**Background**

University labs and robotics start-ups want to fit their own sensors, computers or cargo to a mobile base without building the base first. They need a battery-powered four-wheel research robot chassis for pavements, yards and corridors. We make sheet-metal and welded-tube machinery, have a small machine room, and sell through dealers who service with hand tools. We plan 300 a year.

**Goals**

- Carry 80 kg. Customers' payload plates have two rows of M6 screws, 262 mm apart, for sliding nuts in 8 mm slots. They want at least 750 mm of adjustment length.
- Reach 8 km/h on the level. Climb an 8 degree ramp fully laden, and hold there without power.
- Cover 20 km of level pavement on one charge, laden.
- Turn inside a circle of 2.4 m radius, measured over the body.
- When laden, keep all four wheels on the ground with one wheel on a 40 mm block, and withstand 3 g bumps.
- Supply the payload at 48, 24 and 12 V, with at least 12 A on each of the two lower voltages. Take commands over CAN through an M12 A-coded connector.
- Let a person walking behind stop it from either side. Contact with an obstacle ahead must stop forward drive.
- Let one person swap the battery without tools.

**Constraints**

- 48 V supply and 1,000 W of rated motor power in all.
- 71 kg without payload.
- At most 1,400 mm long. It must drive straight through a 750 mm clear doorway.
- Payload mounting faces no higher than 450 mm, empty or laden.
- 80 mm of ground clearance, standing laden.
- IP42.
- Works cost of €4,500, for a dealer list price near €9,000.
- At most €5,000 for tooling in all, and one welding bay.

# The design

**What the ramp and the motor limit decide**

I aim at 71 kg, but my piece-by-piece estimate comes to about 78 kg with wiring, so I size for 158 kg laden. That is 387 N on each wheel. On the 8 degree ramp the weight pulls back with 158 × 9.81 × sin 8° = 216 N. Rolling resistance, taken at 3%, adds 46 N. With 324 mm tyres the wheels must give 262 × 0.162 = 42 N m together.

The first choice is how to turn. Skid steering needs no linkage, but turning on the spot drags four tyres sideways. At a grip of 0.8 and 355 mm from the middle, that takes 4 × 310 × 0.355 = 440 N m of yaw moment, or about 238 N m at the wheels. I can't get that from 1,000 W geared for 8 km/h. So the front wheels steer and the rear wheels drive. Two driven wheels are enough: 262 N on a rear axle carrying 775 N asks for a grip of 0.34.

Each rear wheel has a 400 W servo motor and a 20:1 right-angle reducer. Rated torque is 1.27 × 20 × 0.94 = 23.9 N m a wheel, 48 N m for the pair, and 143 N m at peak. At 3,200 rpm the robot does just over 9.7 km/h. Each motor's 2 N m spring brake becomes 40 N m at its wheel, so the pair holds 80 N m where the ramp asks for 35.

Hub motors would save the half-shafts, but motor and reducer weigh 3.3 kg a side and the wheel only 2.1 kg. I keep them on the frame, where their cables never flex, and drive through telescopic universal shafts. The 71 N m peak puts 89 MPa of shear in the rear hub's plain 16 mm stub, before the weakening of its 6 mm cross hole. The rear hubs are therefore 42CrMo4; the undriven front ones are C45.

**Steering with 200 W**

The remaining 200 W go to a servo with a 20:1 worm reducer and a rack and pinion. Turning a standing tyre takes about 0.8 × 387 × 0.04 = 12 N m. At full lock the links act on levers of 62 and 79 mm, so the rack needs about 350 N. The pinion's 9 N m on a 15 mm radius gives 600 N. A rack stroke of 34 mm each way turns the inner wheel 28 degrees and the outer 25. The steering arms point at the middle of the rear axle; the angles only approach true Ackermann, so the tyres scrub a little at full lock.

**Keeping four wheels down**

On a rigid frame, one wheel on a block lifts another. I use double wishbones at each corner with 25 mm of wheel travel each way. A single shock would stand in the upper arm's way, so two stand 78 mm apart, with the arm's 20 mm stem between them and 6 mm free on each side. Each spring gives 8.7 N/mm (4.2 mm wire, 5 coils) and is compressed 25 mm at laden height. Through the arm's lever that carries 2 × 217 × 115/145 = 344 N, the sprung load of one corner. A 40 mm block changes each corner by about 10 mm, or 110 N, so every wheel stays loaded.

The lower rod end takes that load in bending. From ball to stem is 29 mm, and an M16 × 1.5 shank sees 36 MPa, or 108 MPa at 3 g; quenched and tempered 42CrMo4 yields at 650 or more. The wishbones are sawn tube and bar, welded in a jig. They turn on plastic bushes over hard sleeves, which bolts clamp between the bulkheads.

Cost decides the corners. Rim and tyre are a bought scooter wheel rated at 110 kg. One milled aluminium upright serves all four corners, turned over for the right side. Its two angular contact bearings get their preload from a pair of spacers ground together to 4 ± 0.005 mm, so nobody has to adjust them.

**A frame under the payload**

Two aluminium profiles, 30 × 30 × 840 mm with 8 mm slots, lie 262 mm apart on the deck. Their screw heads sit below the slot floor, so nuts slide the full length. The screws enter sleeves welded through the top longerons, which are 25 × 25 × 2 steel tube. If one longeron alone took half the payload at 3 g, 1,177 N at a screw 105 mm off the middle of the 594 mm between bulkheads, it would see about 200 MPa at that drilled hole, against 235.

The bulkheads are 4 mm laser-cut plate. One shape serves at all four places, and each pair, 108 mm apart, forms the clevis for four wishbones. Notches locate the lower tubes, which suits one welding bay.

A moulded shell would look smoother, but a mould over a metre long breaks the tooling limit. The shell is 2 mm aluminium, laser cut, folded and welded. Folding asks for flat facets and an inside radius of 2 mm, and that sets its look.

**Electronics that dealers can reach**

Between the axles sits a closed hull. The battery slides out to the right, between the wheels, after three thumb screws and one plug. Above it, boards, drivers and converters lie on one 3 mm aluminium tray that is wired on the bench and slides in sideways. A hatch between the rails gives access; a payload plate laid across them has to come off first. Finished cables pass the hull walls in split glands; those to the lights and the tail are tied over the axles.

Assembly starts with the welded frame. Then come bumper, tray, drives, steering, corners, nose and tail panels, cables, shell and rails, side plates, belly pan, battery and wheels. A dealer can change a wheel, shock or link without opening the hull.

**Verdicts, and what I give away**

- **Payload and 3 g:** the mounting is met, with 840 mm of slot. The longeron and rod ends have margin by calculation; welds and shock mounts are to be tested.
- **Speed, ramp and holding:** met by calculation, with 48 N m against 42 on the ramp.
- **Range:** to be tested. 46 N over 20 km is 256 Wh, or about 370 Wh at 70% efficiency, from an 864 Wh pack.
- **Turning:** met by geometry, about 2.0 m at the bumper's corner; tyre slip is to be tested.
- **Block:** met laden. Empty, the body rides about 18 mm higher and has only 7 mm of droop left, so a wheel can lift on blocks above about 28 mm.
- **Supplies and CAN:** met. The 24 and 12 V converters give 15 A each, and the host has its own M12 socket. At full output and 90% efficiency the converters shed 60 W into the closed hull, so its temperature is to be tested.
- **Stopping:** missed from behind: a button sits at each end of the tail, but a person must stoop to 320 mm; there is none at the front. Both must go up on posts, to hand height; still to be worked out are a foot that bears a person's lean, a place clear of the payload and a tight way for the cables through the deck. Contact ahead is missed in part. The bumper's switch strip blocks forward drive over the full 681 mm across the tyres; at 510 mm it would let a post ahead of a wheel go unnoticed. Its bar stands out 260 mm beyond the arms and bears nearly 700 N at its end. But at full speed the robot carries 580 J and needs a metre or more to stop. The 39 mm strip protects only at a crawl. A safety laser scanner in the nose, rated for outdoor use, must stop the robot short of people, also ahead of turned wheels; it may break the €4,500. So wide a field also catches door frames and ramps: at a crawl it must shrink, and leave contact to the strip.
- **Battery swap:** met: three thumb screws and one plug free a box of about 8 kg.
- **48 V and 1,000 W:** met, 2 × 400 + 200 W.
- **Mass:** missed, about 78 kg against 71. The steel frame and paired shocks cost weight. Nothing cheap saves 7 kg, and posts and scanner add to it: will the buyer accept the heavier robot?
- **Length, doorway and height:** met, at 1,262 mm long, 681 mm wide with the wheels straight, and with payload faces 390 mm high laden, about 408 empty. At full lock the front tyres span about 790 mm.
- **Clearance:** met, 89 mm under the lower ball-joint screws and 95 under the belly.
- **IP42:** to be tested. The hatch's last two screws sit 10 mm from its rear edge; without them, 95 mm of it would lie loose on the gasket.
- **Cost and tooling:** not costed. The bought wheels, shared upright, repeated bulkhead and folded shell serve them; no mould or press tool is needed. Before release, a priced parts list must be held against €4,500, the welding jigs against €5,000, and the welding hours for 300 robots a year against one bay.

On a long descent with a full battery, braking at full speed would yield up to 216 N × 2.7 m/s = 580 W, while the brake resistor bears 200 W continuously. Its thermal switch would then stop the robot until it cools. So while the drive rail stays at the chopper's 57 V, the control board must hold the speed to 0.9 m/s, which yields 194 W; that software is still to be written and tried on a slope.

One more weak spot remains. Some like plugs on the power board are told apart only by label and cable length. A swap could put 48 V on the 12 V outlet and start a fire, so no plug may fit a header where it does harm, nor the other converter. That takes unlike headers, a new layout of the board and converters with unlike sockets, all still to be worked out.

The model that follows is still without stop posts, keyed plugs and scanner. Next come:

1. Stop posts and keyed plugs: to be worked out and drawn before release.
2. Scanner: to be chosen once the stopping distance is measured, and costed; release waits for it too.
3. Weight: release waits for the buyer's answer, since a no changes the frame.
4. Parts list, jig costs and welding hours: to be worked out before release.
5. Downhill speed limit: to be written, and tried on a slope before release.

design.py (build123d, millimetres) builds the pieces and their assembly, and ends with product, the parts list, where each made piece names the folder of its shop programs. Its other words: bodies: what moves as one, the first standing still; joins: how the copies of a body hold; joints: a tree, each at 0 in the pose drawn; stops: copies that meet at the end of a range; loops: pins that close a linkage; couples: gears, screws, belts and cables; rolls: how it runs on the floor; springs: their two ends; order: each copy with the way it comes from, and how far; show: about six seconds of the product at work; along: threaded on before the wire is fixed; bends: pressed aside as the other moves; carries: the load of its use; yearly: how many are made in a year; spec: the ratings, loads, sizes and flows of such a product; drives: what moves each axis; tools: tool points with their payload; harnesses: wires and cables with their ends, holds and runs, cut to length; tolerances: datums, sizes and fits that matter, by piece. Part 1 of 4:

FILE: design.py
"""Four-wheel research robot chassis: Ackermann steering, two rear drives, four double wishbones on twin coil-overs."""
import math
from itertools import combinations

from build123d import *


# Stance, at ride height. The nose points to -y, the robot's left to +x.
TYRE_D, TYRE_W = 324, 81
TRACK, WHEELBASE = 600, 710
AXLE_Y, AXLE_Z = WHEELBASE / 2, TYRE_D / 2
BELLY_Z, DECK_Z = 100, 360
SHEET = 2
UNDER_DECK = DECK_Z - SHEET
CLEAR = {3: 3.4, 4: 4.5, 5: 5.5, 6: 6.6, 8: 9, 10: 11}  # clearance holes, ISO 273
PITCH = {3: 0.5, 4: 0.7, 5: 0.8, 6: 1, 8: 1.25, 10: 1.5, 12: 1.75, 16: 1.5, 20: 1.5, 24: 1.5, 25: 1.5}  # fine from M16
CLINCH = {3: (4.2, 6.3, 1.5), 4: (5.4, 7.9, 2), 5: (6.4, 8.7, 2)}  # self-clinching nuts: hole, body, height
RIVET_NUT = {3: (5, 7, 8), 5: (7, 9, 10)}  # countersunk: hole, head, length as set
PANEL_HOLE = 6.5  # for M5, with play for the welded frame
SINK_D = 6.8  # countersink for ISO 10642 M3
X, Y, Z = Vector(1, 0, 0), Vector(0, 1, 0), Vector(0, 0, 1)
SIDES = (1, -1)  # left, right
ON = (Align.CENTER, Align.CENTER, Align.MIN)
UNDER = (Align.CENTER, Align.CENTER, Align.MAX)

# Shell: folded aluminium facets, welded along their seams
DECK_X, SLOPE = 177, 15  # half width of the flat, and the fall beyond it
DECK_FRONT, DECK_FRONT_X, DECK_CORNER_Y, DECK_REAR = -559, 130, -531, 543
EDGE_FRONT = [(209, -540), (219, -469), (227, -400), (237, -312), (243, -240), (250, -220)]  # the deck's edge in plan
WING_X, WING_FRONT, WING_REAR = 330, -153, 178
EDGE_REAR = [(255, 217), (245, 228), (241, 255), (230, 372), (211, DECK_REAR)]
WING_FOOT_X, WING_FOOT_FRONT, WING_FOOT_REAR, WING_FOOT_Z = 313, -105, 147, 243
NOSE_Y, NOSE_X, NOSE_CORNER, BROW_ANGLE = -600, 141, (186, -573), 22
BAND_Z = 280  # lower edge of the nose and tail bands
TAIL_Y, LIP_X = 575, 140
SEAM = 0.1  # gap at a butt weld
HATCH_X, HATCH_FRONT, HATCH_REAR, HATCH_GAP = 114, -113, 313, 1.5
LIGHT_Z, LIGHT_H = 290, 8
LIGHT_SLOTS = [(3, 79, LIGHT_H), (82, 96, LIGHT_H), (99, 105, 6), (108, 113, 5), (116, 120, 4)]  # from x, to x, height
DIFFUSER_L, DIFFUSER_H, DIFFUSER_T = 126, 18, 3
DECK_END_Y, DECK_NUT_OUT, PANEL_NUT_IN = (-522, 516), 6, 5  # the rivet nuts lie off the tubes' middle, so that a driver from below passes the end cross tubes
TOP_CROSS_Y = [y + s * DECK_NUT_OUT for y, s in zip(DECK_END_Y, SIDES)]
PANEL_TOP_Y = [y + s * PANEL_NUT_IN for y, s in zip(TOP_CROSS_Y, SIDES)]
DECK_SCREWS = [(0, DECK_END_Y[0]), (0, DECK_END_Y[1]), (0, -132), (0, 329), (0, 435), (97, 435), (-97, 435)]
HATCH_SCREWS = [(0, 216), (0, -98), (0, 200), *[(s * 104, y) for s in SIDES for y in (2, 102, 202, 302)]]

# Payload rails: 30 x 30 profile with 8 mm slots for M6 T-nuts
RAIL, RAIL_L, RAIL_X, RAIL_PITCH = 30, 840, 131, 210
RAIL_SLOT = [(4, 15), (4, 13), (8, 13), (8, 10), (4, 6)]  # half of one slot, from its mouth to its floor
RAIL_CORE_D, RAIL_CORNER_D, RAIL_CORNER_AT, RAIL_R, RAIL_COUNTERBORE = 6.8, 4.2, 11.5, 1.5, 11
RAIL_DECK_HOLE, RAIL_HEAD_DEPTH = 7.5, 12.5  # the button heads lie under the slot's floor, so that T-nuts slide over them
RAIL_SCREW_Y = [(k - 1.5) * RAIL_PITCH for k in range(4)]

# Lower nose cover, with the light board on its front
COVER_Y, COVER_X, COVER_CHAMFER, COVER_Z = -574, 151, 43, 135
COVER_BACK_LOW, COVER_BACK_HIGH = -511, -460
COVER_SCREW_X, COVER_POST_D, DRIVER_HOLE = 24, 7.1, 11
LIGHT_BOARD_L, LIGHT_BOARD_W, LIGHT_BOARD_Z, BOARD_T, STANDOFF_H = 200, 24, 294, 1.6, 8
LIGHT_BOARD_HOLES = [(x, 5) for x in (-88, 0, 88)]
LIGHT_PLUG = (-22, 5)

# Bumper
BUMPER_L, BUMPER_BAR, BUMPER_Y = TRACK + TYRE_W, 20, -599  # as wide as the robot over its tyres
EDGE_CARRIER, EDGE_DEPTH = 8, 39
BUMPER_FLANGE_L, BUMPER_FLANGE_T, BUMPER_SCREW_PITCH = 76, 10, 56

# Wheels, about z, from the tyre's middle plane outward
CROWN_DROP, TREAD_PITCHES, GROOVE_W, GROOVE_DEPTH, ZIGZAG = 20, 15, 2.5, 2.5, 7
LONG_GROOVE = [(14, 10), (-2, 27), (-14, 43)]  # along the tread, across it
HOOK_GROOVE = [(10, 16), (-8, 30), (-3, 37)]
RIM_D, RIM_SEAT_D, RIM_INSIDE_D, RIM_W, RIM_LIP = 182, 165, 154, 46, 4  # 6.5 inch bead seat
WELL_D, WELL_FLOOR, WELL_MOUTH, WELL_WALL = 2 * RIM_SEAT_D - RIM_D - 1, 13, 20, 3.5  # with one side of a bead down in the well, the other passes the flange
DISC_D, DISC_Z, DISC_T = 112, -1, 10
BOSS_D, BOSS_Z, CENTRE_BORE = 52, 21, 40
SPOKES, SPOKE_TURN = 3, 72
WHEEL_PCD, WHEEL_BOLTS = 86, 4
CAP_D, CAP_H, CAP_CHAMFER, CAP_HOLE, CAP_HOLE_PITCH = 46, 9, 2, 3, 26
CAP_SPIGOT, CAP_SPIGOT_D, CAP_BORE, CAP_FLOOR = 6, CENTRE_BORE + 0.09, 35, 3  # knurled, and pressed into the rim

# Frame: welded tube and plate
TUBE, WALL = 25, 2
TOP_TUBE_Z, LOW_TUBE_Z, LOW_TOP = UNDER_DECK - TUBE / 2, BELLY_Z + TUBE / 2, BELLY_Z + TUBE
TOP_UNDER = UNDER_DECK - TUBE
TOP_TUBE_L, TOP_CROSS_L = 1070, 2 * RAIL_X - TUBE
LOW_TUBE_X, LOW_TUBE_L, END_CROSS_L = 67.5, 1040, 220
END_CROSS_Y = (LOW_TUBE_L + TUBE) / 2
BUMPER_ARM_L = -BUMPER_Y - BUMPER_BAR / 2 - END_CROSS_Y - TUBE / 2 - BUMPER_FLANGE_T
SLEEVE_D, SLEEVE_HOLE = 11.9, 12
NOTCH_PLAY = 0.3  # each side of a tube in a laser-cut notch
BULKHEAD_T, BULKHEAD_GAP = 4, 108
WINDOW_X, WINDOW_LOW, WINDOW_HIGH, COLUMN_X = 76, 131.5, 308, 96
TRANSOM_LOW, TRANSOM_HIGH = 266, 272  # across the window, under the cable tray
CABLE_TRAY_W, CABLE_TRAY_L, TIE_Y, TIE_BRIDGE, TIE_SLOT = 142, 164, 72, 5, (3, 8)
PIVOT_X, PIVOT_Z, PIVOT_HOLE, PIVOT_EAR = 95, (112, 212), 8.4, 12
WEB_TOP, WEB_RIM, WEB_WINDOWS = 325, 18, [(143, 200), (218, 265)]
LEAD_HOLE = 12.2  # for the grommets and glands of the bumper's lead
BEAM_L, BEAM_H = 416, 50
BEAM_Z = TOP_UNDER - BEAM_H / 2
SHOCK_TOP, SHOCK_FOOT = (193, 300), (207, 151)  # x and z of the eyes
SHOCK_Y, SHOCK_EYE_W, SHOCK_BOSS_D = 39, 16, 18
SHOCK_SEAT_Y = SHOCK_Y - SHOCK_EYE_W / 2
PLATE = 6
DRIVE_X, REDUCER_SPIGOT, REDUCER_HOLES = 74, 30, 50
LINK_AHEAD, LINK_EAR_T = 75, 12  # tie rods and toe links lie so far ahead of their axle

# Hull
HULL_X, HULL_Y, HULL_FLANGE = 160, 140, 20
LEDGE_OPEN_X, LEDGE_OPENINGS = 96, [(-89, 130), (152, 191), (225, 302), (338, 426)]
DECK_POST_D, DECK_POST_H, GASKET_T, GASKET_LAP = 5.4, 5, 4.5, 9  # the posts stop the foam's squeeze at a third
LEDGE_Z = UNDER_DECK - DECK_POST_H
LEDGE_SCREWS = [*HATCH_SCREWS, *DECK_SCREWS[2:]]
HULL_TOP = UNDER_DECK - 0.5
SIDE_SCREW_Y, DOOR_SCREW_Z, SIDE_SCREW_Z, DOOR_TOP, SIDE_EAR_Z = 152, (165,), (222, 346), 232.5, 214  # the screws lie below the wings
PAN_SCREW_Y = 110
TAIL_PANEL_Y, TAIL_PANEL_X = END_CROSS_Y + TUBE / 2, 95
KEY_AT, HOST_AT, AERIAL_AT = (-45, 195), (0, 195), (45, 195)  # x and z on the tail panel
SOCKET_X, OUTLET_Z = (-57, -19, 19, 57), 252
OUTLET_PINS = {"Charge socket": 2, "Outlet 48 V": 3, "Outlet 24 V": 4, "Outlet 12 V": 5}  # no plug fits another socket
OUTLET_THREAD, OUTLET_NOSE, OUTLET_NOSE_END, OUTLET_DEPTH = 20, 24, 13, 20
STOP_AT, GUARD_D, GUARD_H, GUARD_T = (112, 320), 66, 39, 2  # a stop button at each end of the tail band, as high as it allows
SWITCH_HOLE, THREAD_PLAY = 22.3, 0.3  # IEC 60947-5-1; round the other panel threads

# Split cable glands in the hull's walls, x and z; the plugs pass their holes
OUTLET_X, TAIL_LEAD_X = (-45, -15, 15, 45), (62, -62, -30, 0, 30)  # the sockets' cables; those of the stop buttons, main switch, host and aerial
FRONT_GLANDS = {"Power": [(44, 315), (76, 315)], "Signal": [(-48, 303), (-18, 303), (12, 303)], "Motor": []}
REAR_GLANDS = {"Power": [(x, 263) for x in OUTLET_X], "Signal": [(98, 260), (-130, 260), *[(x, 305) for x in TAIL_LEAD_X]], "Motor": [(130, 260), (-98, 260)]}
RESISTOR_Z, RESISTOR_SIZE, RESISTOR_EARS = 190, (135, 60, 30), 150  # outside the front wall, in the air

# The control tray lies on a runner on each wall
TRAY_Z, TRAY_T, TRAY_PLAY, TRAY_SCREW = 239, 3, 2, (44, 127)
RUNNER_L, RUNNER_W, RUNNER_LEG, RUNNER_SLOT = 250, 22, 14, 9

# Battery box
BATTERY_FRONT, BATTERY_BACK, BATTERY_Y, BATTERY_H = -112, 154, 110, 96  # along x; half its width
BATTERY_Z = LOW_TOP + SHEET
BATTERY_LATCH = (BATTERY_FRONT - 22, -60)
BATTERY_SOCKET, SOCKET_CUTOUT, SOCKET_SCREWS = (66, 160), (14, 25), 33  # y and z
HANDLE_PITCH, HANDLE_Z, LID_SCREW_Y, LID_SKIRT = 64, 190, 85, 20
LID_SCREW_Z = BATTERY_Z + BATTERY_H - 10
PACK_SIZE, PACK_PAD = (222, 212, 86), (80, 50, 10)  # the pads locate the pack, 6 clear of the lid's screws
BUFFER_AT, BUFFER_D, BUFFER_H = (138, 55), 20, 10  # under the control tray; squeezed by 1, they hold the box's far end down
TOP_GUIDE, TOP_GUIDE_Y = (300, 12, 4), 93  # under the control tray; they keep the box from tipping as it comes out
SLIDE_MOUTH, SLIDE_THROAT, SLIDE_FLARE, SLIDE_LEGS = -157, -145, 5, (28, 18)  # the rear leg is too high for the lug, so the box goes in one way round only
CATCH_X, CATCH_H, BATTERY_LUG, BATTERY_LUG_X = -128, 3, (20, 6, 8), 88  # the lug meets the catch, and is lifted over it

# Wishbones, about their pivot axis (y), reaching along +x
KINGPIN_X, WHEEL_TRAVEL = 240, 25
ARM_L = KINGPIN_X - PIVOT_X
ARM_SWING = round(math.degrees(math.asin(WHEEL_TRAVEL / ARM_L)))
ARM_BAR, EYE_L, LEG_ANGLE = 20, 24, 30
BUSH = (12, 14, 15, 20, 1)  # bore, outside, length, flange, flange's thickness
PIVOT_SLEEVE_D, PIVOT_SLEEVE_L, END_FLOAT = BUSH[0] - 0.06, BULKHEAD_GAP - 0.5, 0.3  # 0.35 of play in the coated clevis, which the bolt draws shut
EYE_END = PIVOT_SLEEVE_L / 2 - BUSH[4] - END_FLOAT
EYE_Y = EYE_END - EYE_L / 2
LEG_L = (EYE_Y - ARM_BAR / 2) / math.sin(math.radians(LEG_ANGLE))
STEM_START, STEM_END, STEM_THREAD = 40, 116, 28
CROSS_BAR_W = 30
LUG_T, LUG_R, BRIDGE_END, BRIDGE_W, BRIDGE_T = 12, 11, 111, 24, 8

# Rod ends, ISO 12240-4 series K: ball, ball's width, head, head's width, centre to the shank's end, thread length
ROD_END = {12: (22.23, 16, 32, 12, 54, 33), 8: (15.88, 12, 22, 9, 36, 16)}
BALL_COLLAR, COLLAR_D = {12: 3, 8: 4}, {12: 17, 8: 12}  # wide balls, which need no loose spacers, and keep the shanks clear from full droop to full bump
ARM_SHANK, CAMBER_NUT_T = 16, 8  # the shank carries the corner in bending: 36 MPa laden, 108 at 3 g

# Uprights and hubs, about the point where kingpin and axle cross, outward along +z
BEARING = (20, 42, 12, 27)  # 7004-B-2RS, a pair back to back: bore, outside, width, inner ring
UPRIGHT_BORE = BEARING[1] - 0.02  # N7
UPRIGHT_BACK, UPRIGHT_FACE, BARREL_D, BARREL_END_D, SHOULDER_D = 11, 48, 58, 56, 37
BEARING_Z, BEARING_GAP, SEAT_PRESS = 14, 4, 0.012  # the shafts' seats are m5
SPACER_BAND = 0.005  # each way on the length of both spacers, whose difference sets the pair's preload
BEARING_END = BEARING_Z + 2 * BEARING[2] + BEARING_GAP
CIRCLIP_GROOVE_D, CIRCLIP_GROOVE_W, CIRCLIP_T = 44.5, 1.85, 1.75  # DIN 472, 42
EAR_W, EAR_T, ARM_FRONT, UPRIGHT_FILLET = 24, 18, 35, 8.5
EAR_OUT = AXLE_Z - PIVOT_Z[0] - ROD_END[12][1] / 2 - BALL_COLLAR[12]
LINK_OUT = round(LINK_AHEAD * KINGPIN_X / WHEELBASE)  # the steering arms aim at the middle of the rear axle
LINK_L, LINK_HOLE = 135, 8.2  # the toe changes by 0.1 degrees over the wheel's travel
LINK_INNER_X = KINGPIN_X + LINK_OUT - LINK_L
LINK_Z = AXLE_Z - LINK_EAR_T / 2 - BALL_COLLAR[8] - ROD_END[8][1] / 2
LINK_ROD_FLATS, LINK_ROD_L, LINK_THREAD, LINK_RELIEF = 10, LINK_L - 45, 24, (6.2, 2)
HUB_FACE, HUB_FLANGE_D, HUB_FLANGE_T, HUB_PILOT = TRACK / 2 + DISC_Z - KINGPIN_X, 106, 10, 5
HUB_NUT_T, HUB_END, STUB_D, STUB_END = 7.4, 5, 16, -13

# Shocks, hanging from their top eye
SHOCK_L = math.dist(SHOCK_TOP, SHOCK_FOOT)
SPRING_D, SPRING_WIRE, SPRING_COILS, SPRING_FREE, SPRING_L, SPRING_TOP = 46, 4.2, 5, 91, 66, 18  # the collars are set for the full payload
BUFFER_END, PISTON_AT = 31, 92

# Rear drives
DRIVE_RATIO, MOTOR_RPM, MOTOR_TORQUE, MOTOR_PEAK, GEAR_EFFICIENCY = 20, 3200, 1.27, 3.8, 0.94  # 9.7 km/h on the level
REDUCER_HEAD, REDUCER_NECK = 64, 72  # the bevel head's cube; from the axle to the motor's face
MOTOR_FRAME, MOTOR_SPIGOT, MOTOR_SHAFT, MOTOR_PCD, MOTOR_FLANGE = 60, 50, 14, 70, 7  # servo flange, 60 frame
STATOR_L, BRAKE_L, ENCODER_L = 66, 30, 22
CROSS_X, YOKE_L, YOKE_D, YOKE_PIN, TRUNNION_AT = (115, 214), 30, 32, 21, 12  # DIN 808 joints, 16 x 32

# Steering, about the middle of the rack
MODULE, PINION_TEETH, PINION_W, BACKLASH = 1.5, 20, 20, 0.1
RACK_D, RACK_L, RACK_FLAT, RACK_GAPS, RACK_TRAVEL, RACK_STOP = 19.95, 2 * LINK_INNER_X + 20, 22, 19, 34, 35
RACK_PITCH_LINE = 8.5
PINION_X, PINION_Y = -30, -RACK_PITCH_LINE - MODULE * PINION_TEETH / 2  # off the middle: the yoke carries the toothed half, and only plain bar runs in the bush
RACK_PER_DEGREE = math.pi * MODULE * PINION_TEETH / 360
STEER_RANGE = round(RACK_TRAVEL / RACK_PER_DEGREE)
RACK_BUSH = (20, 23, 11.5, 30, 1.5)
RACK_YOKE_BORE, RACK_YOKE_D, RACK_YOKE_FROM, RACK_YOKE_TO, CRADLE_D = 22, 21.95, 5, 27, 20
GUIDE_KEY_L, GUIDE_KEY_W, GUIDE_KEY_AT, GUIDE_SLOT_W, GUIDE_SLOT_FLOOR = 14, 6, 7, 6.06, 6.5  # the key keeps the rack from rolling, and its slot's ends are the stops
ADJUSTER_D, ADJUSTER_L, ADJUSTER_THREAD, YOKE_SPRING_H = 24, 12, 13, 0.6  # set 0.1 short of pressing the disc spring flat
SPRING_PILOT_D, SPRING_PILOT_H = 10, 0.4
BOOT_SEAT_D, BOOT_SEAT_L, BOOT_CUFF, BOOT_WALL, BOOT_FOLDS = 30, 9, 6, 0.6, 11
PINION_BEARING = (17, 35, 10, 22.8)  # 6003-2RS
PINION_BORE = PINION_BEARING[1] - 0.02  # N7
PINION_SEAT, PINION_TOP, MAGNET_HOLE = 13, 73, (6.1, 1)
WORM_BORE, KEY_Z, KEY_L, KEY_W, KEY_FLOOR = 14, 56, 20, 5, 4  # DIN 6885
PUSH_OUT_D = 30  # under the lower bearing; the shelf closes it
BOX_X, BOX_FRONT, BOX_BACK, BOX_LOW, BOX_HIGH = 51, -48, 16, LOW_TOP + PLATE - AXLE_Z, 28
BOX_BOSS_X, BOX_BOSS_Y, BOX_BOSS_LOW, SHELF_X = PINION_X + 17, 38, BOX_LOW + 5, 71
BOX_FEET, BOX_DOWELS, BOX_SCREWS = [(-42, 8), (42, -18)], [(0, -40), (42, -40)], [(-43, 8), (24, -18), (24, -40)]
DOWEL_D, DOWEL_L, DOWEL_IN, DOWEL_HOLE = 6, 14, 9, 6.2
WORM_RATIO, WORM_X, WORM_Z, WORM_FACE_Y, WORM_TOP = 20, 27, 60, 22, 80
STEER_MOTOR_L, SENSOR_SCREWS = 90, 42
STEER_TORQUE, STEER_PEAK, WORM_EFFICIENCY = 0.64, 1.28, 0.7  # the peak is the controller's limit

# Control tray and what it carries
TRAY_X = 156
DRIVER_AT, DRIVER_SIZE, DRIVER_EARS = (114, 20), (79, 100, 26), 110
CONVERTER_AT, CONVERTER_SIZE, CONVERTER_EARS = (107, -105), (72, 60, 32), 82
RECEIVER_AT, RECEIVER_SIZE = (120, -57), (45, 24, 13)
EAR_PLATE = 3
BATTERY_LEAD_AT, BATTERY_LEAD_HOLE = (-141, 121), 20  # beside the battery's way out
POWER_BOARD_AT, POWER_BOARD_SIZE = (0, 21), (144, 128)
CONTROL_BOARD_AT, CONTROL_BOARD_SIZE = (0, -81), (116, 72)
BOARD_HOLE, BOARD_MARGIN = 3.2, 4.5
BOARD_Z = TRAY_Z + STANDOFF_H

# Plugs: width, height and depth of their sockets
MICRO_FIT, XT60, XT120, XH4, XH6 = (15.9, 6.9, 7), (15.5, 8.2, 9), (21, 10, 10), (12.3, 5.7, 6), (17.3, 5.7, 6)
MEGA_FIT, MEGA_FIT_6, XT60_PITCH, XT120_PITCH = (13, 13, 11), (18.5, 13, 11), 7.2, 11
CONVERTER_HEADER_Y, HEADER_PEGS = 33, (8, -3.2)  # on the power board
LEAD_PADS_AT, LEAD_PAD_HOLE = (-57, -47), 4.8  # for the battery lead

# Sockets of the bought units: mouth, the way out, and the way of the row. Outside the hull all are sealed, or are potted leads
DRIVER_MOTOR_PLUG, DRIVER_ENCODER_PLUG = ((16, DRIVER_SIZE[1] / 2 + MEGA_FIT_6[2], 18), Y, X), ((-16, DRIVER_SIZE[1] / 2 + MICRO_FIT[2], 18), Y, X)
DRIVER_SUPPLY_PLUG, DRIVER_BUS_PLUG = ((0, 0, DRIVER_SIZE[2] + XT60[2]), Z, Y), ((0, -38, DRIVER_SIZE[2] + XH6[2]), Z, Y)
CONVERTER_PLUG, RECEIVER_PLUG = ((0, 0, CONVERTER_SIZE[2] + MEGA_FIT[2]), Z, Y), ((-12, 0, RECEIVER_SIZE[2] + XH4[2]), Z, Y)
ROUND_SOCKET_L = 10
RECEIVER_AERIAL_PLUG = (8, 0, RECEIVER_SIZE[2] + ROUND_SOCKET_L), Z, X
MOTOR_LEAD = (MOTOR_FRAME / 2 + ROUND_SOCKET_L, 0, -48), X, Y
ENCODER_LEAD = (MOTOR_FRAME / 2 + ROUND_SOCKET_L, 0, -STATOR_L - BRAKE_L - ENCODER_L / 2), X, Y
SERVO_SUPPLY_PLUG, SERVO_BUS_PLUG = (((s * 15, 0, -STEER_MOTOR_L - ROUND_SOCKET_L), -Z, X) for s in SIDES)
SERVO_SENSOR_PLUG, SENSOR_LEAD = ((-38, 0, -70), Z, X), ((-8, 18, 6), Y, X)
SWITCH_DEPTH, AERIAL_STUD = 38, 12

# Standard parts
GLANDS = {"Lead": (12, 15, 5.3, 19), "Signal": (20, 24, 5.3, 21), "Power": (20, 24, 8.3, 21), "Motor": (25, 29, 9.5, 23)}  # thread, across flats, cable, height


# ---------------------------------------------------------------- modelling aids

def place(at, z=Z, x=None):
    """The location at a point whose z and x axes lie along the given ways."""
    return Location(Plane(origin=at, z_dir=z, x_dir=x if x is not None else Y if abs(Vector(z).X) > 0.9 else X))


def outline(corners, plane=Plane.XY):
    """A sketch of one polygon. A third number at a corner is its radius."""
    with BuildSketch(plane) as sketch:
        with BuildLine():
            Polyline(*[c[:2] for c in corners], close=True)
        make_face()
        for u, v, radius in (c for c in corners if len(c) == 3):
            fillet(sketch.vertices().sort_by_distance((u, v, 0))[0], radius)
    return sketch.sketch


def half_section(corners):
    """The sketch to revolve about z, from (radius, z) corners."""
    return outline(corners, Plane.XZ)


def both_sides(half):
    """The corners of one side, and their mirror images across x = 0 on the way back."""
    return [*half, *[(-c[0], *c[1:]) for c in reversed(half) if c[0]]]


def mirrored(facets):
    return [[(-x, y, z) for x, y, z in reversed(facet)] for facet in facets]


def normal(facet):
    corners = [Vector(c) for c in facet]
    return sum((a.cross(b) for a, b in zip(corners, corners[1:] + corners[:1])), Vector()).normalized()


def onto(facet, point, way):
    """The point, moved along way into the plane of the facet."""
    n = normal(facet)
    return tuple(Vector(point) + way * ((Vector(facet[0]) - Vector(point)).dot(n) / way.dot(n)))


def folds(facets, t=SHEET):
    """The flats and bends of a folded sheet, each as (sketch, length, way) to extrude.
    A facet lists the corners of its outer face, anticlockwise; where two share an edge, the sheet is bent to an inside radius of t."""
    sharp = [[Vector(c) for c in facet] for facet in facets]
    flats, normals, features = [list(f) for f in sharp], [normal(f) for f in facets], []
    for i, j in combinations(range(len(sharp)), 2):
        shared = [(k, m) for k in range(len(sharp[i])) for m in range(len(sharp[j]))
                  if sharp[i][k - 1] == sharp[j][m] and sharp[i][k] == sharp[j][m - 1]]
        for k, m in shared:
            start = sharp[i][k - 1]
            along = (sharp[i][k] - start).normalized()
            outward = 1 if normals[i].cross(normals[j]).dot(along) > 0 else -1
            face_r = 2 * t if outward > 0 else t
            angle = normals[i].get_angle(normals[j])
            setback = face_r * math.tan(math.radians(angle / 2))
            spans = []
            for f, e, inward in ((i, k, normals[i].cross(along)), (j, m, along.cross(normals[j]))):
                for corner, neighbour in ((e - 1, e - 2), (e, (e + 1) % len(sharp[f]))):
                    side = sharp[f][neighbour] - sharp[f][corner]
                    flats[f][corner] = sharp[f][corner] + side * (setback / side.dot(inward))
                spans.append(sorted((flats[f][c] - start).dot(along) for c in (e - 1, e)))
            first, last = max(s[0] for s in spans), min(s[1] for s in spans)
            centre = start + along * first + normals[i].cross(along) * setback - normals[i] * outward * face_r
            section = Plane(origin=centre, x_dir=normals[i] * outward, z_dir=along * outward)
            inner, outer = (Edge.make_circle(r, section, 0, angle) for r in (t, 2 * t))
            arc = Wire([inner, Edge.make_line(inner @ 1, outer @ 1), outer, Edge.make_line(outer @ 0, inner @ 0)])
            features.append((Face(arc), last - first, along))
    return features + [(Face(Wire.make_polygon(flat)), t, -n) for flat, n in zip(flats, normals)]


def blind_hole(d, depth, drill, drilled):
    """The room of a tapped or reamed hole below z = 0, with the deeper drilled hole and its point."""
    with BuildPart(mode=Mode.PRIVATE) as hole:
        revolve(half_section([(0, 0), (d / 2, 0), (d / 2, -depth), (drill / 2, -depth), (drill / 2, -drilled), (0, -drilled - 0.3 * drill)]), Axis.Z)
    return hole.part


def tapped_hole(d, depth):
    return blind_hole(d, depth, round(d - PITCH[d], 1), depth + 3 * PITCH[d])


def ring(outside, bore, length):
    """A plain ring that stands on z = 0."""
    with BuildPart() as part:
        Cylinder(outside / 2, length, align=ON)
        Hole(bore / 2)
    return part.part


# ---------------------------------------------------------------- shell

def on_slope(x, y, below=0):
    """A point on the deck's left slope, or so far below it."""
    return (x, y, DECK_Z - (x - DECK_X) * math.tan(math.radians(SLOPE)) - below)


def brow_facets():
    """The brow's middle facet and its left corner facet, from the deck's edge down to the nose."""
    low = DECK_Z - (DECK_FRONT - NOSE_Y) * math.tan(math.radians(BROW_ANGLE))
    hip = [(DECK_FRONT_X, DECK_FRONT, DECK_Z), (NOSE_X, NOSE_Y, low)]
    plane = [*hip, (DECK_X, DECK_CORNER_Y, DECK_Z)]
    return both_sides(hip[::-1]), [*hip, onto(plane, (*NOSE_CORNER, 0), Z), onto(plane, (*EDGE_FRONT[0], 0), Z), plane[2]]


def make_deck():
    back = 1  # the brow's edge leans under the deck's
    crease = [(DECK_X, DECK_CORNER_Y + back, DECK_Z), (DECK_X, DECK_REAR, DECK_Z)]
    edge = [(EDGE_FRONT[0][0], EDGE_FRONT[0][1] + back), *EDGE_FRONT[1:], (WING_X, WING_FRONT), (WING_X, WING_REAR), *EDGE_REAR]
    slope = [crease[1], crease[0], *[on_slope(*corner) for corner in edge]]
    with BuildPart() as deck:
        for sketch, length, way in folds([both_sides([(DECK_FRONT_X, DECK_FRONT + back, DECK_Z), *crease]), slope, *mirrored([slope])]):
            extrude(sketch, length, way)
        with BuildSketch(Plane.XY.offset(DECK_Z)):
            with Locations((0, (HATCH_FRONT + HATCH_REAR) / 2)):
                RectangleRounded(2 * HATCH_X, HATCH_REAR - HATCH_FRONT, 4)
            with Locations(*[(s * RAIL_X, y) for s in SIDES for y in RAIL_SCREW_Y]):
                Circle(RAIL_DECK_HOLE / 2)
        extrude(amount=-SHEET, mode=Mode.SUBTRACT)
        with Locations(*[(x, y, DECK_Z) for x, y in DECK_SCREWS]):
            CounterSinkHole(CLEAR[3] / 2, SINK_D / 2, counter_sink_angle=90)
    return deck.part


def make_hatch():
    with BuildPart() as hatch:
        with BuildSketch(Plane.XY.offset(UNDER_DECK)):
            with Locations((0, (HATCH_FRONT + HATCH_REAR) / 2)):
                RectangleRounded(2 * (HATCH_X - HATCH_GAP), HATCH_REAR - HATCH_FRONT - 2 * HATCH_GAP, 3)
        extrude(amount=SHEET)
        with Locations(*[(x, y, DECK_Z) for x, y in HATCH_SCREWS]):
            CounterSinkHole(CLEAR[3] / 2, SINK_D / 2, counter_sink_angle=90)
    return hatch.part


def make_brow():
    middle, corner = brow_facets()
    with BuildPart() as brow:
        for sketch, length, way in folds([middle, corner, *mirrored([corner])]):
            extrude(sketch, length, way)
    return brow.part


def make_nose_band():
    """The upright band under the brow, with the light slots, and the cheeks that lean in under the deck."""
    roof = [(x, y, z - 2.5) for x, y, z in brow_facets()[1]]
    top, foot = onto(roof, (NOSE_X, NOSE_Y + 0.5, 0), Z), (NOSE_X, NOSE_Y + 0.5, BAND_Z)
    corner_top = onto(roof, (NOSE_CORNER[0], NOSE_CORNER[1] + 0.5, 0), Z)
    corner_foot = onto([top, foot, corner_top], (167, 0, BAND_Z), Y)
    cheek_top = on_slope(207, -540, 3.6)
    cheek_foot = onto([corner_top, corner_foot, cheek_top], (0, -576, BAND_Z), X)
    cheek = [cheek_top, cheek_foot, (180, -510, BAND_Z)]
    left = [[top, foot, corner_foot, corner_top], [corner_top, corner_foot, cheek_foot, cheek_top],
            [*cheek, onto(cheek, on_slope(216, -462, 2.5), X)]]
    with BuildPart() as band:
        for sketch, length, way in folds([both_sides([foot, top]), *left, *mirrored(left)]):
            extrude(sketch, length, way)
        with BuildSketch(Plane.XZ.offset(-NOSE_Y)):
            for start, end, height in LIGHT_SLOTS:
                with Locations(*[(s * (start + end) / 2, LIGHT_Z) for s in SIDES]):
                    RectangleRounded(end - start, height, 1.5)
        extrude(amount=-2 * SHEET, mode=Mode.SUBTRACT)
    return band.part


def make_tail_lip():
    """Rises behind the deck; its ends carry the deck's slopes on."""
    hip = [(DECK_X, DECK_REAR + SEAM, DECK_Z), on_slope(LIP_X, TAIL_Y)]
    end = [hip[1], hip[0], on_slope(EDGE_REAR[-1][0], DECK_REAR + SEAM), on_slope(208, 566), on_slope(186, TAIL_Y)]
    with BuildPart() as lip:
        for sketch, length, way in folds([both_sides(hip), end, *mirrored([end])]):
            extrude(sketch, length, way)
    return lip.part


def make_tail_band():
    y = TAIL_Y - 0.5
    foot, top = (158, y, BAND_Z), on_slope(185, y, 2.2)
    cheek_top = on_slope(206, 565, 2.4)
    cheek_foot = onto([foot, top, cheek_top], (176, 0, BAND_Z), Y)
    cheek = [on_slope(226, 380, 2.4), cheek_foot, cheek_top]
    left = [[top, cheek_top, cheek_foot, foot], [cheek_top, cheek[0], onto(cheek, (0, 497, BAND_Z), X), cheek_foot]]
    face = both_sides([on_slope(LIP_X + 4, y, 2.2), top, foot])
    with BuildPart() as band:
        for sketch, length, way in folds([face, *left, *mirrored(left)]):
            extrude(sketch, length, way)
        with Locations(*[place((s * STOP_AT[0], y, STOP_AT[1]), Y) for s in SIDES]):
            Hole(SWITCH_HOLE / 2, SHEET)
    return band.part


def skirt_facets():
    """The left wing's skirt: its tip, and three facets from there into each wheel arch. The front arch clears the tyre at full lock and full bump."""
    tip_tops = on_slope(WING_X - 0.5, WING_FRONT + 1, 2.9), on_slope(WING_X - 0.5, WING_REAR - 1, 2.9)
    tip_feet = (WING_FOOT_X, WING_FOOT_FRONT, WING_FOOT_Z), (WING_FOOT_X, WING_FOOT_REAR, WING_FOOT_Z)
    facets = [[tip_tops[0], *tip_feet, tip_tops[1]]]
    arches = [((252, -217), (232, -250), (184, -212, 265), -265),
              ((253, 217), (238, 245), (196, 226, 270), 266)]
    for k, (root, turn, heel, end_y) in enumerate(arches):
        root_top, turn_top = on_slope(*root, 3), on_slope(*turn, 3)
        root_foot = onto([tip_tops[k], tip_feet[k], root_top], (218, 0, 249), Y)
        turn_foot = onto([root_top, root_foot, turn_top], (0, root_foot[1] + math.copysign(9, end_y), 251), X)
        end_top = onto([turn_top, turn_foot, heel], (0, end_y, turn_top[2]), X)
        arch = [[root_top, root_foot, tip_feet[k], tip_tops[k]], [turn_top, turn_foot, root_foot, root_top], [end_top, heel, turn_foot, turn_top]]
        facets += [facet[::-1] for facet in arch] if k else arch
    return facets


def make_left_skirt():
    with BuildPart() as skirt:
        for sketch, length, way in folds(skirt_facets()):
            extrude(sketch, length, way)
    return skirt.part


def make_right_skirt():
    with BuildPart() as skirt:
        mirror(make_left_skirt(), Plane.YZ)
    return skirt.part


def make_nose_cover():
    flat, relief, top = COVER_X - COVER_CHAMFER, 5, TOP_TUBE_Z - TUBE / 2
    low, high, tab, side_y = COVER_Z + relief, top - relief, flat - relief, COVER_Y + COVER_CHAMFER
    front = both_sides([(x, COVER_Y, z) for x, z in ((tab, COVER_Z), (tab, low), (flat, low), (flat, high), (tab, high), (tab, top))])
    left = [[(flat, COVER_Y, high), (flat, COVER_Y, low), (flat + 2, COVER_Y + 2, low), (flat + 2, COVER_Y + 2, COVER_Z),
             (COVER_X, side_y, COVER_Z), (COVER_X, side_y, high)],
            [(COVER_X, side_y, high), (COVER_X, side_y, COVER_Z), (COVER_X, COVER_BACK_LOW, COVER_Z), (COVER_X, COVER_BACK_HIGH, high)]]
    flanges = [both_sides([(tab, COVER_Y, top), (tab, PANEL_TOP_Y[0] + 10, top)]),
               both_sides([(tab, 10 - END_CROSS_Y, COVER_Z), (tab, COVER_Y, COVER_Z)])]
    with BuildPart() as cover:
        for sketch, length, way in folds([front, *left, *mirrored(left), *flanges]):
            extrude(sketch, length, way)
        for y, z, d in ((PANEL_TOP_Y[0], top, PANEL_HOLE), (-END_CROSS_Y, COVER_Z, COVER_POST_D)):
            with Locations(*[(s * COVER_SCREW_X, y, z) for s in SIDES]):
                Hole(d / 2, SHEET)
        with BuildSketch(Plane.XZ.offset(-COVER_Y)):
            with Locations(*[(x, LIGHT_BOARD_Z + z) for x, z in LIGHT_BOARD_HOLES]):
                Circle(CLINCH[3][0] / 2)
            with Locations((LIGHT_PLUG[0], LIGHT_BOARD_Z + LIGHT_PLUG[1])):
                RectangleRounded(24, 18, 4)  # for the light's plug
        extrude(amount=-SHEET, mode=Mode.SUBTRACT)
    return cover.part


def make_diffuser():
    with BuildPart() as diffuser:
        with BuildSketch():
            RectangleRounded(DIFFUSER_L, DIFFUSER_H, 2)
        extrude(amount=DIFFUSER_T)
    return diffuser.part


def rail_section():
    with BuildSketch() as section:
        RectangleRounded(RAIL, RAIL, RAIL_R)
        with PolarLocations(0, 4):
            add(outline(both_sides(RAIL_SLOT)), mode=Mode.SUBTRACT)
        Circle(RAIL_CORE_D / 2, mode=Mode.SUBTRACT)
        with GridLocations(2 * RAIL_CORNER_AT, 2 * RAIL_CORNER_AT, 2, 2):
            Circle(RAIL_CORNER_D / 2, mode=Mode.SUBTRACT)
    return section.sketch


def make_rail():
    with BuildPart() as rail:
        extrude(Plane.XZ * rail_section(), RAIL_L / 2, both=True)
        with Locations(*[(0, y, RAIL / 2) for y in RAIL_SCREW_Y]):
            CounterBoreHole(CLEAR[6] / 2, RAIL_COUNTERBORE / 2, RAIL_HEAD_DEPTH)
    return rail.part


# ---------------------------------------------------------------- bumper

def tube_section(width, height, plane):
    with BuildSketch(plane) as section:
        RectangleRounded(width, height, WALL)
        Rectangle(width - 2 * WALL, height - 2 * WALL, mode=Mode.SUBTRACT)
    return section.sketch


def make_bumper_bar():
    with BuildPart() as bar:
        extrude(tube_section(BUMPER_BAR, BUMPER_BAR, Plane.YZ), BUMPER_L / 2, both=True)
        with Locations(Plane.XZ):
            Hole(LEAD_HOLE / 2)  # for the edge's lead
    return bar.part


def make_bumper_arm():
    with BuildPart() as arm:
        extrude(tube_section(TUBE, BUMPER_BAR, Plane.XZ), BUMPER_ARM_L / 2, both=True)
    return arm.part


def make_bumper_flange():
    with BuildPart() as flange:
        with BuildSketch():
            RectangleRounded(BUMPER_FLANGE_L, TUBE, 3)
            with GridLocations(BUMPER_SCREW_PITCH, 0, 2, 1):
                Circle(6 / 2, mode=Mode.SUBTRACT)
        extrude(amount=BUMPER_FLANGE_T)
    return flange.part


def make_safety_edge():
    """A hollow rubber switch strip in its carrier, from y = 0 toward -y."""
    h = BUMPER_BAR / 2
    half = [(h, 0), (h, -EDGE_CARRIER), (h - 2, -EDGE_CARRIER), (h - 2, -EDGE_CARRIER - 2), (h + 0.5, -EDGE_CARRIER - 2), (h, -EDGE_DEPTH, 8)]
    with BuildPart() as edge:
        extrude(outline(both_sides(half), Plane.ZY), BUMPER_L / 2, both=True)
    return edge.part


# ---------------------------------------------------------------- wheels

def tyre_section(cut=0):
    """Half the tyre's outer section, or that of the floor of its grooves."""
    r, w, bead = TYRE_D / 2 - cut, TYRE_W / 2 + cut, RIM_W / 2 - RIM_LIP
    with BuildSketch(Plane.XZ) as section:
        with BuildLine():
            ThreePointArc((r - CROWN_DROP - cut, -w), (r, 0), (r - CROWN_DROP - cut, w))
            for s in SIDES:
                ThreePointArc((r - CROWN_DROP - cut, s * w), (115, s * (w - 5)), (RIM_D / 2, s * bead))
            Polyline((RIM_D / 2, bead), (RIM_SEAT_D / 2, bead), (RIM_SEAT_D / 2, -bead), (RIM_D / 2, -bead))
        make_face()
    return section.sketch


def groove(path, turn):
    """The sketch of a groove along a path, on the plane that touches the tread at that angle."""
    out = X.rotate(Axis.Z, turn)
    across = (Vector(path[-1]) - Vector(path[0])).normalized().cross(Z) * (0.55 * GROOVE_W)
    corners = [(u + s * across.X, v + s * across.Y) for s in SIDES for u, v in path[::s]]
    return outline(corners, Plane(origin=out * (TYRE_D / 2 + 1), x_dir=Z.cross(out), z_dir=out))


def make_tyre():
    half_pitch = 180 / TREAD_PITCHES
    reach = TYRE_D / 2 * math.sin(math.radians(half_pitch / 2)) + 0.8
    with BuildPart() as pitch:
        for s, turn in ((1, 0), (-1, half_pitch)):
            extrude(groove([(-reach, s * ZIGZAG), (reach, -s * ZIGZAG)], turn + half_pitch), -10)
            extrude(groove([(-u, s * v) for u, v in LONG_GROOVE], turn), -32)
            extrude(groove([(-u, s * v) for u, v in HOOK_GROOVE], turn + half_pitch), -32)
        revolve(tyre_section(GROOVE_DEPTH).rotate(Axis.Z, 180), Axis.Z, mode=Mode.SUBTRACT)
    with BuildPart() as tyre:
        revolve(tyre_section(), Axis.Z)
        air = [(RIM_SEAT_D / 2, 13), (94, 13), (116, 29, 30), (138, 35, 8), (153, 12, 20)]
        revolve(half_section([*air, *[(c[0], -c[1], *c[2:]) for c in reversed(air)]]), Axis.Z, mode=Mode.SUBTRACT)
        with PolarLocations(0, TREAD_PITCHES):
            add(pitch.part, mode=Mode.SUBTRACT)
    return tyre.part


def make_rim():
    w, inside = RIM_W / 2, RIM_INSIDE_D / 2
    lip = [(RIM_SEAT_D / 2, w - RIM_LIP), (RIM_D / 2, w - RIM_LIP), (RIM_D / 2, w, 2), (inside + 6, w, 2), (inside + 2, w - 7),
           (inside, WELL_MOUTH / 2 + 2.5), (WELL_D / 2 - WELL_WALL, WELL_FLOOR / 2 + 2.5, 2)]
    with BuildPart() as rim:
        revolve(half_section([*lip, *[(c[0], -c[1], *c[2:]) for c in reversed(lip)]]), Axis.Z)
        revolve(half_section([(CENTRE_BORE / 2, DISC_Z), (DISC_D / 2, DISC_Z), (DISC_D / 2, DISC_Z + DISC_T), (BOSS_D / 2, DISC_Z + DISC_T, 3),
                              (BOSS_D / 2, BOSS_Z, 1.5), (CENTRE_BORE / 2, BOSS_Z)]), Axis.Z)
        with BuildSketch(Plane.XY.offset(DISC_Z)):  # forked spokes
            with PolarLocations(0, SPOKES, SPOKE_TURN - 90):
                add(outline(both_sides([(6, DISC_D / 2 - 1), (8, 62), (25, inside - 4), (0, inside + 1)])))
        extrude(amount=DISC_T + 2)
        well = [(WELL_D / 2, WELL_FLOOR / 2), (RIM_SEAT_D / 2, WELL_MOUTH / 2)]
        revolve(half_section([*well, *[(r, -z) for r, z in reversed(well)]]), Axis.Z, mode=Mode.SUBTRACT)
        with BuildSketch(Plane.XY.offset(DISC_Z + 4)):
            with PolarLocations(0, SPOKES, SPOKE_TURN - 90):
                add(outline(both_sides([(0, 58), (7, WELL_D / 2 - WELL_WALL - 1)])))
        extrude(amount=DISC_T, mode=Mode.SUBTRACT)
        with PolarLocations(WHEEL_PCD / 2, WHEEL_BOLTS):
            Hole(CLEAR[10] / 2)
        with Locations(Rot(0, 0, SPOKE_TURN + 70) * place((inside + 2, 0, 6), (-1, 0, 0.7), Y)):
            Cylinder(3.5, 20, align=ON)  # valve
    return rim.part


def make_hub_cap():
    spigot = CAP_SPIGOT_D / 2
    with BuildPart() as cap:
        revolve(half_section([(0, CAP_H), (CAP_D / 2 - CAP_CHAMFER, CAP_H), (CAP_D / 2, CAP_H - CAP_CHAMFER), (CAP_D / 2, 0), (spigot, 0), (spigot, 1 - CAP_SPIGOT),
                              (spigot - 0.5, -CAP_SPIGOT), (CAP_BORE / 2, -CAP_SPIGOT), (CAP_BORE / 2, CAP_H - CAP_FLOOR), (0, CAP_H - CAP_FLOOR)]), Axis.Z)
        with GridLocations(0, CAP_HOLE_PITCH, 1, 2):
            Hole(CAP_HOLE / 2)  # for the puller
    return cap.part


# ---------------------------------------------------------------- frame

def make_top_longeron():
    with BuildPart() as tube:
        extrude(tube_section(TUBE, TUBE, Plane.XZ), TOP_TUBE_L / 2, both=True)
        with Locations(*[(0, y, 0) for y in RAIL_SCREW_Y]):
            Hole(SLEEVE_HOLE / 2)
    return tube.part


def make_rail_sleeve():
    """Welded through the top longeron, and tapped M6."""
    return ring(SLEEVE_D, 6, TUBE)


def make_bumper_sleeve():
    """Welded through the cross tube, so that the screw can't crush it."""
    return ring(SLEEVE_D, CLEAR[6], TUBE)

def rivet_nut_hole(d):
    """The sizes of its countersunk hole in a tube's wall."""
    return RIVET_NUT[d][0] / 2, RIVET_NUT[d][1] / 2, WALL, 90


def make_low_longeron():
    with BuildPart() as tube:
        extrude(tube_section(TUBE, TUBE, Plane.XZ), LOW_TUBE_L / 2, both=True)
        with Locations(*[place((0, s * PAN_SCREW_Y, -TUBE / 2), -Z) for s in SIDES]):
            CounterSinkHole(*rivet_nut_hole(5))
    return tube.part


def make_top_cross_tube():
    with BuildPart() as tube:
        extrude(tube_section(TUBE, TUBE, Plane.YZ), TOP_CROSS_L / 2, both=True)
        with Locations((0, DECK_NUT_OUT, TUBE / 2)):
            CounterSinkHole(*rivet_nut_hole(3))
        with Locations(*[place((s * COVER_SCREW_X, -PANEL_NUT_IN, -TUBE / 2), -Z) for s in SIDES]):
            CounterSinkHole(*rivet_nut_hole(5))
    return tube.part


def make_end_cross_tube():
    with BuildPart() as tube:
        extrude(tube_section(TUBE, TUBE, Plane.YZ), END_CROSS_L / 2, both=True)
        with Locations(*[place((s * COVER_SCREW_X, 0, -TUBE / 2), -Z) for s in SIDES]):
            CounterBoreHole(CLEAR[5] / 2, DRIVER_HOLE / 2, TUBE / 2)  # the covers' screws go in from below
        with BuildSketch(Plane.XZ):
            Circle(LEAD_HOLE / 2)
            with GridLocations(2 * LOW_TUBE_X, 0, 2, 1), GridLocations(BUMPER_SCREW_PITCH, 0, 2, 1):
                Circle(SLEEVE_HOLE / 2)
        extrude(amount=TUBE, both=True, mode=Mode.SUBTRACT)
    return tube.part


def low_notch():
    """The corners of the notch that takes a low longeron."""
    inner, outer = LOW_TUBE_X - TUBE / 2 - NOTCH_PLAY, LOW_TUBE_X + TUBE / 2 + NOTCH_PLAY
    return [(inner, BELLY_Z), (inner, LOW_TOP), (outer, LOW_TOP), (outer, BELLY_Z)]


def make_bulkhead():
    """Two of these at each axle are the clevis of its four wishbones."""
    ear, (low, high), top = PIVOT_X + PIVOT_EAR, PIVOT_Z, RAIL_X + TUBE / 2
    edge = [*low_notch(), (ear, BELLY_Z, 11), (ear, low + 10, 10), (COLUMN_X, low + 26, 10), (COLUMN_X, high - 26, 10), (ear, high - 10, 10),
            (ear, high + 10, 10), (COLUMN_X, high + 26, 10), (COLUMN_X, 270, 20), (top, TOP_UNDER - 10, 5), (top, TOP_UNDER)]
    with BuildPart() as bulkhead:
        with BuildSketch(Plane.XZ):
            add(outline(both_sides(edge)))
            add(outline(both_sides([(WINDOW_X, WINDOW_LOW, 32), (WINDOW_X, TRANSOM_LOW, 12)])), mode=Mode.SUBTRACT)
            with Locations((0, (TRANSOM_HIGH + WINDOW_HIGH) / 2)):
                RectangleRounded(2 * WINDOW_X, WINDOW_HIGH - TRANSOM_HIGH, 4, mode=Mode.SUBTRACT)
            with Locations(*[(s * PIVOT_X, z) for s in SIDES for z in PIVOT_Z]):
                Circle(PIVOT_HOLE / 2, mode=Mode.SUBTRACT)
            with Locations((0, LOW_TUBE_Z)):
                Circle(LEAD_HOLE / 2, mode=Mode.SUBTRACT)
        extrude(amount=BULKHEAD_T / 2, both=True)
    return bulkhead.part


def web(foot, windows):
    """Joins an axle's bulkheads to a tower, and takes the shock beam in its notch: it braces the payload's frame fore and aft."""
    with BuildPart() as part:
        with BuildSketch(Plane.YZ):
            notch = TUBE / 2 + NOTCH_PLAY
            add(outline(both_sides([(BULKHEAD_GAP / 2, foot), (BULKHEAD_GAP / 2, WEB_TOP), (notch, WEB_TOP), (notch, TOP_UNDER - BEAM_H)])))
            for low, high in windows:
                with Locations((0, (low + high) / 2)):
                    RectangleRounded(BULKHEAD_GAP - 2 * WEB_RIM, high - low, 12, mode=Mode.SUBTRACT)
        extrude(amount=BULKHEAD_T)
    return part.part


def make_shear_web():
    return web(LOW_TOP, WEB_WINDOWS)


def make_rear_web():
    """Stands on the drive plate; the reducer's shaft passes its arch."""
    return web(2 * AXLE_Z - LOW_TOP, [(AXLE_Z, WEB_WINDOWS[-1][1])])


def make_cable_tray():
    """Lies across each axle's bulkheads; a pair of slots takes each tie."""
    with BuildPart() as tray:
        with BuildSketch():
            RectangleRounded(CABLE_TRAY_W, CABLE_TRAY_L, 4)
            RectangleRounded(CABLE_TRAY_W - 24, BULKHEAD_GAP - 10, 10, mode=Mode.SUBTRACT)
            with Locations(*[(x, 0) for x in OUTLET_X + TAIL_LEAD_X]), GridLocations(TIE_BRIDGE + TIE_SLOT[0], 2 * TIE_Y, 2, 2):
                Rectangle(*TIE_SLOT, mode=Mode.SUBTRACT)
        extrude(amount=SHEET)
    return tray.part


def make_shock_beam():
    with BuildPart() as beam:
        extrude(tube_section(TUBE, BEAM_H, Plane.YZ), BEAM_L / 2, both=True)
        with Locations(*[place((s * SHOCK_TOP[0], 0, SHOCK_TOP[1] - BEAM_Z), Y) for s in SIDES]):
            Hole(SHOCK_BOSS_D / 2)
    return beam.part


def make_shock_boss():
    with BuildPart() as boss:
        Cylinder(SHOCK_BOSS_D / 2 - 0.05, 2 * SHOCK_SEAT_Y)
        chamfer(boss.edges().filter_by(GeomType.CIRCLE), 0.5)
        for s in SIDES:
            add(tapped_hole(8, 15).moved(place((0, 0, s * SHOCK_SEAT_Y), Z * s)), mode=Mode.SUBTRACT)
    return boss.part


def make_drive_plate():
    """The reducer's spigot drops into the slot."""
    with BuildPart() as plate:
        with BuildSketch(Plane.YZ):
            Rectangle(BULKHEAD_GAP, 2 * (AXLE_Z - LOW_TOP))
            with Locations((0, REDUCER_SPIGOT)):
                SlotCenterToCenter(2 * REDUCER_SPIGOT, REDUCER_SPIGOT + 0.4, 90, mode=Mode.SUBTRACT)
            with GridLocations(REDUCER_HOLES, REDUCER_HOLES, 2, 2):
                Circle(CLEAR[6] / 2, mode=Mode.SUBTRACT)
        extrude(amount=PLATE)
    return plate.part


def make_toe_bracket():
    """About the toe link's inner ball; its back is welded to the bulkhead."""
    back, inner = LINK_AHEAD - BULKHEAD_GAP / 2 - BULKHEAD_T, WINDOW_X + 2 - LINK_INNER_X
    with BuildPart() as bracket:
        extrude(outline([(inner, back), (inner, 2), (-6, -12, 8), (12, -12, 8), (12, back, 8)]), LINK_EAR_T / 2, both=True)
        Hole(LINK_HOLE / 2)
    return bracket.part


def make_steering_shelf():
    with BuildPart() as shelf:
        with BuildSketch():
            with Locations((0, (BOX_BACK + BOX_FRONT) / 2)):
                RectangleRounded(2 * SHELF_X, BOX_BACK - BOX_FRONT, 4)
            with Locations(*BOX_DOWELS):
                Circle(DOWEL_HOLE / 2, mode=Mode.SUBTRACT)
            with Locations(*BOX_FEET):
                Circle(CLEAR[8] / 2, mode=Mode.SUBTRACT)
        extrude(amount=PLATE)
    return shelf.part


def hull_wall(end, glands, nuts=()):
    """The wall at the front (end = -1) or the rear (1) of the hull, with a flange at each side."""
    inner, outer = RAIL_X - TUBE / 2 - NOTCH_PLAY, RAIL_X + TUBE / 2 + NOTCH_PLAY
    edge = [*low_notch(), (HULL_X, BELLY_Z), (HULL_X, HULL_TOP), (outer, HULL_TOP), (outer, TOP_UNDER), (inner, TOP_UNDER), (inner, LEDGE_Z)]
    face, rim = end * (HULL_Y + SHEET), end * (HULL_Y + HULL_FLANGE)
    y = end * HULL_Y
    flange = [(HULL_X, y, HULL_TOP), (HULL_X, y, BELLY_Z), (HULL_X, rim, BELLY_Z), (HULL_X, rim, HULL_TOP)]
    with BuildPart() as wall:
        for sketch, length, way in folds([facet[::end] for facet in (both_sides([(x, y, z) for x, z in edge]), flange, *mirrored([flange]))]):
            extrude(sketch, length, way)
        holes = [(at, GLANDS[kind][0] + THREAD_PLAY) for kind, spots in glands.items() for at in spots] + [(at, CLINCH[4][0]) for at in nuts]
        for (x, z), d in holes:
            with Locations(place((x, face, z), Y)):
                Hole(d / 2, SHEET)
        with Locations(*[place((0, end * SIDE_SCREW_Y, z), X) for z in DOOR_SCREW_Z + SIDE_SCREW_Z]):
            Hole(CLINCH[5][0] / 2)
    return wall.part


def make_front_wall():
    return hull_wall(-1, FRONT_GLANDS, both_sides([(RESISTOR_EARS / 2, RESISTOR_Z)]))


def make_rear_wall():
    return hull_wall(1, REAR_GLANDS)


def make_tray_runner():
    """An angle welded to the wall; its slots take up what the walls' spacing strays."""
    top, end = TRAY_Z - TRAY_T, RUNNER_L / 2
    rows = [(HULL_Y - RUNNER_W, top), (HULL_Y, top), (HULL_Y, top - RUNNER_LEG)]
    with BuildPart() as runner:
        for sketch, length, way in folds([[(-end, *a), (end, *a), (end, *b), (-end, *b)] for a, b in zip(rows, rows[1:])]):
            extrude(sketch, length, way)
        with BuildSketch(Plane.XY.offset(top)):
            with Locations(*both_sides([TRAY_SCREW])):
                SlotOverall(RUNNER_SLOT, PANEL_HOLE, 90)
        extrude(amount=-SHEET, mode=Mode.SUBTRACT)
    return runner.part


def ledge_frame(front, rear, openings, hole, t):
    """A flat frame between the top longerons, with a hole at each of the deck's posts."""
    with BuildPart() as frame:
        with BuildSketch():
            with Locations((0, (front + rear) / 2)):
                Rectangle(TOP_CROSS_L, rear - front)
            for start, end in openings:
                with Locations((0, (start + end) / 2)):
                    RectangleRounded(2 * LEDGE_OPEN_X, end - start, 10, mode=Mode.SUBTRACT)
            with Locations(*LEDGE_SCREWS):
                Circle(hole / 2, mode=Mode.SUBTRACT)
        extrude(amount=t)
    return frame.part


def make_hatch_ledge():
    """Carries the gasket, and the posts that hatch and deck are screwed to."""
    return ledge_frame(-HULL_Y - 6, 444, LEDGE_OPENINGS, DECK_POST_D, SHEET)


def make_hatch_gasket():
    """As cut. It lies under the hatch's seam, and closes round the opening over the electrics."""
    hull, second, third, _ = LEDGE_OPENINGS
    return ledge_frame(HATCH_FRONT - GASKET_LAP, HATCH_REAR + GASKET_LAP, [hull, (second[0], third[1])], DECK_POST_D + 0.6, GASKET_T)


def slide_facets():
    """The slide's floor, with a stop turned up at its far end and a lip turned down at its mouth, and two legs that flare there."""
    z, half, relief = LOW_TOP, BATTERY_Y + SHEET + 1, 6
    tab, stop = half - relief, BATTERY_BACK + SHEET
    start, end = SLIDE_THROAT + relief, stop - relief
    side = [(SLIDE_THROAT, tab), (start, tab), (start, half), (end, half), (end, tab), (stop, tab)]
    facets = [[(x, s * y, z) for s in SIDES for x, y in side[::s]],
              [(stop, -tab, z), (stop, tab, z), (stop, tab, z + SLIDE_LEGS[1]), (stop, -tab, z + SLIDE_LEGS[1])],
              [(SLIDE_THROAT, tab, z), (SLIDE_THROAT, -tab, z), (SLIDE_MOUTH, -tab, z - SLIDE_FLARE), (SLIDE_MOUTH, tab, z - SLIDE_FLARE)]]
    for s, height in zip(SIDES, SLIDE_LEGS):
        catch = [(CATCH_X - 14, height), (CATCH_X - 4, height + CATCH_H), (CATCH_X, height + CATCH_H), (CATCH_X, height)] * (s < 0)
        leg = [(end, height), (end, 0), (start, 0), (start, relief), (SLIDE_THROAT, relief), (SLIDE_THROAT, height), *catch]
        flare = [(SLIDE_THROAT, 0, height), (SLIDE_THROAT, 0, relief), (SLIDE_MOUTH, SLIDE_FLARE, relief), (SLIDE_MOUTH, SLIDE_FLARE, height)]
        facets += [[(x, s * half, z + h) for x, h in leg[::s]], [(x, s * (half + out), z + h) for x, out, h in flare[::s]]]
    return facets


def make_battery_slide():
    with BuildPart() as slide:
        for sketch, length, way in folds(slide_facets()):
            extrude(sketch, length, way)
        with BuildSketch(Plane.XY.offset(LOW_TOP)):
            with Locations((15, 0)):
                RectangleRounded(230, 160, 15)
            with Locations(BATTERY_LATCH):
                Circle(CLINCH[5][0] / 2)
        extrude(amount=SHEET, mode=Mode.SUBTRACT)
    return slide.part


# ---------------------------------------------------------------- hull panels

def make_belly_pan():
    with BuildPart() as pan:
        with BuildSketch():
            RectangleRounded(2 * HULL_X, 2 * (HULL_Y + SHEET), 3)
            with GridLocations(2 * LOW_TUBE_X, 2 * PAN_SCREW_Y, 2, 2):
                Circle(PANEL_HOLE / 2, mode=Mode.SUBTRACT)
        extrude(amount=-SHEET)
    return pan.part


def side_panel(edge, screw_z):
    with BuildPart() as panel:
        with BuildSketch(Plane.YZ):
            add(outline(both_sides(edge)))
            with Locations(*both_sides([(SIDE_SCREW_Y, screw_z)])):
                Circle(PANEL_HOLE / 2, mode=Mode.SUBTRACT)
        extrude(amount=SHEET)
    return panel.part


def make_battery_door():
    """The right one opens by hand; the left one is screwed shut."""
    end, ear, step = HULL_Y + HULL_FLANGE, HULL_Y + SHEET - 0.5, SIDE_EAR_Z - 0.5
    return side_panel([(end, BELLY_Z - SHEET, 3), (end, step, 3), (ear, step), (ear, DOOR_TOP)], DOOR_SCREW_Z[0])
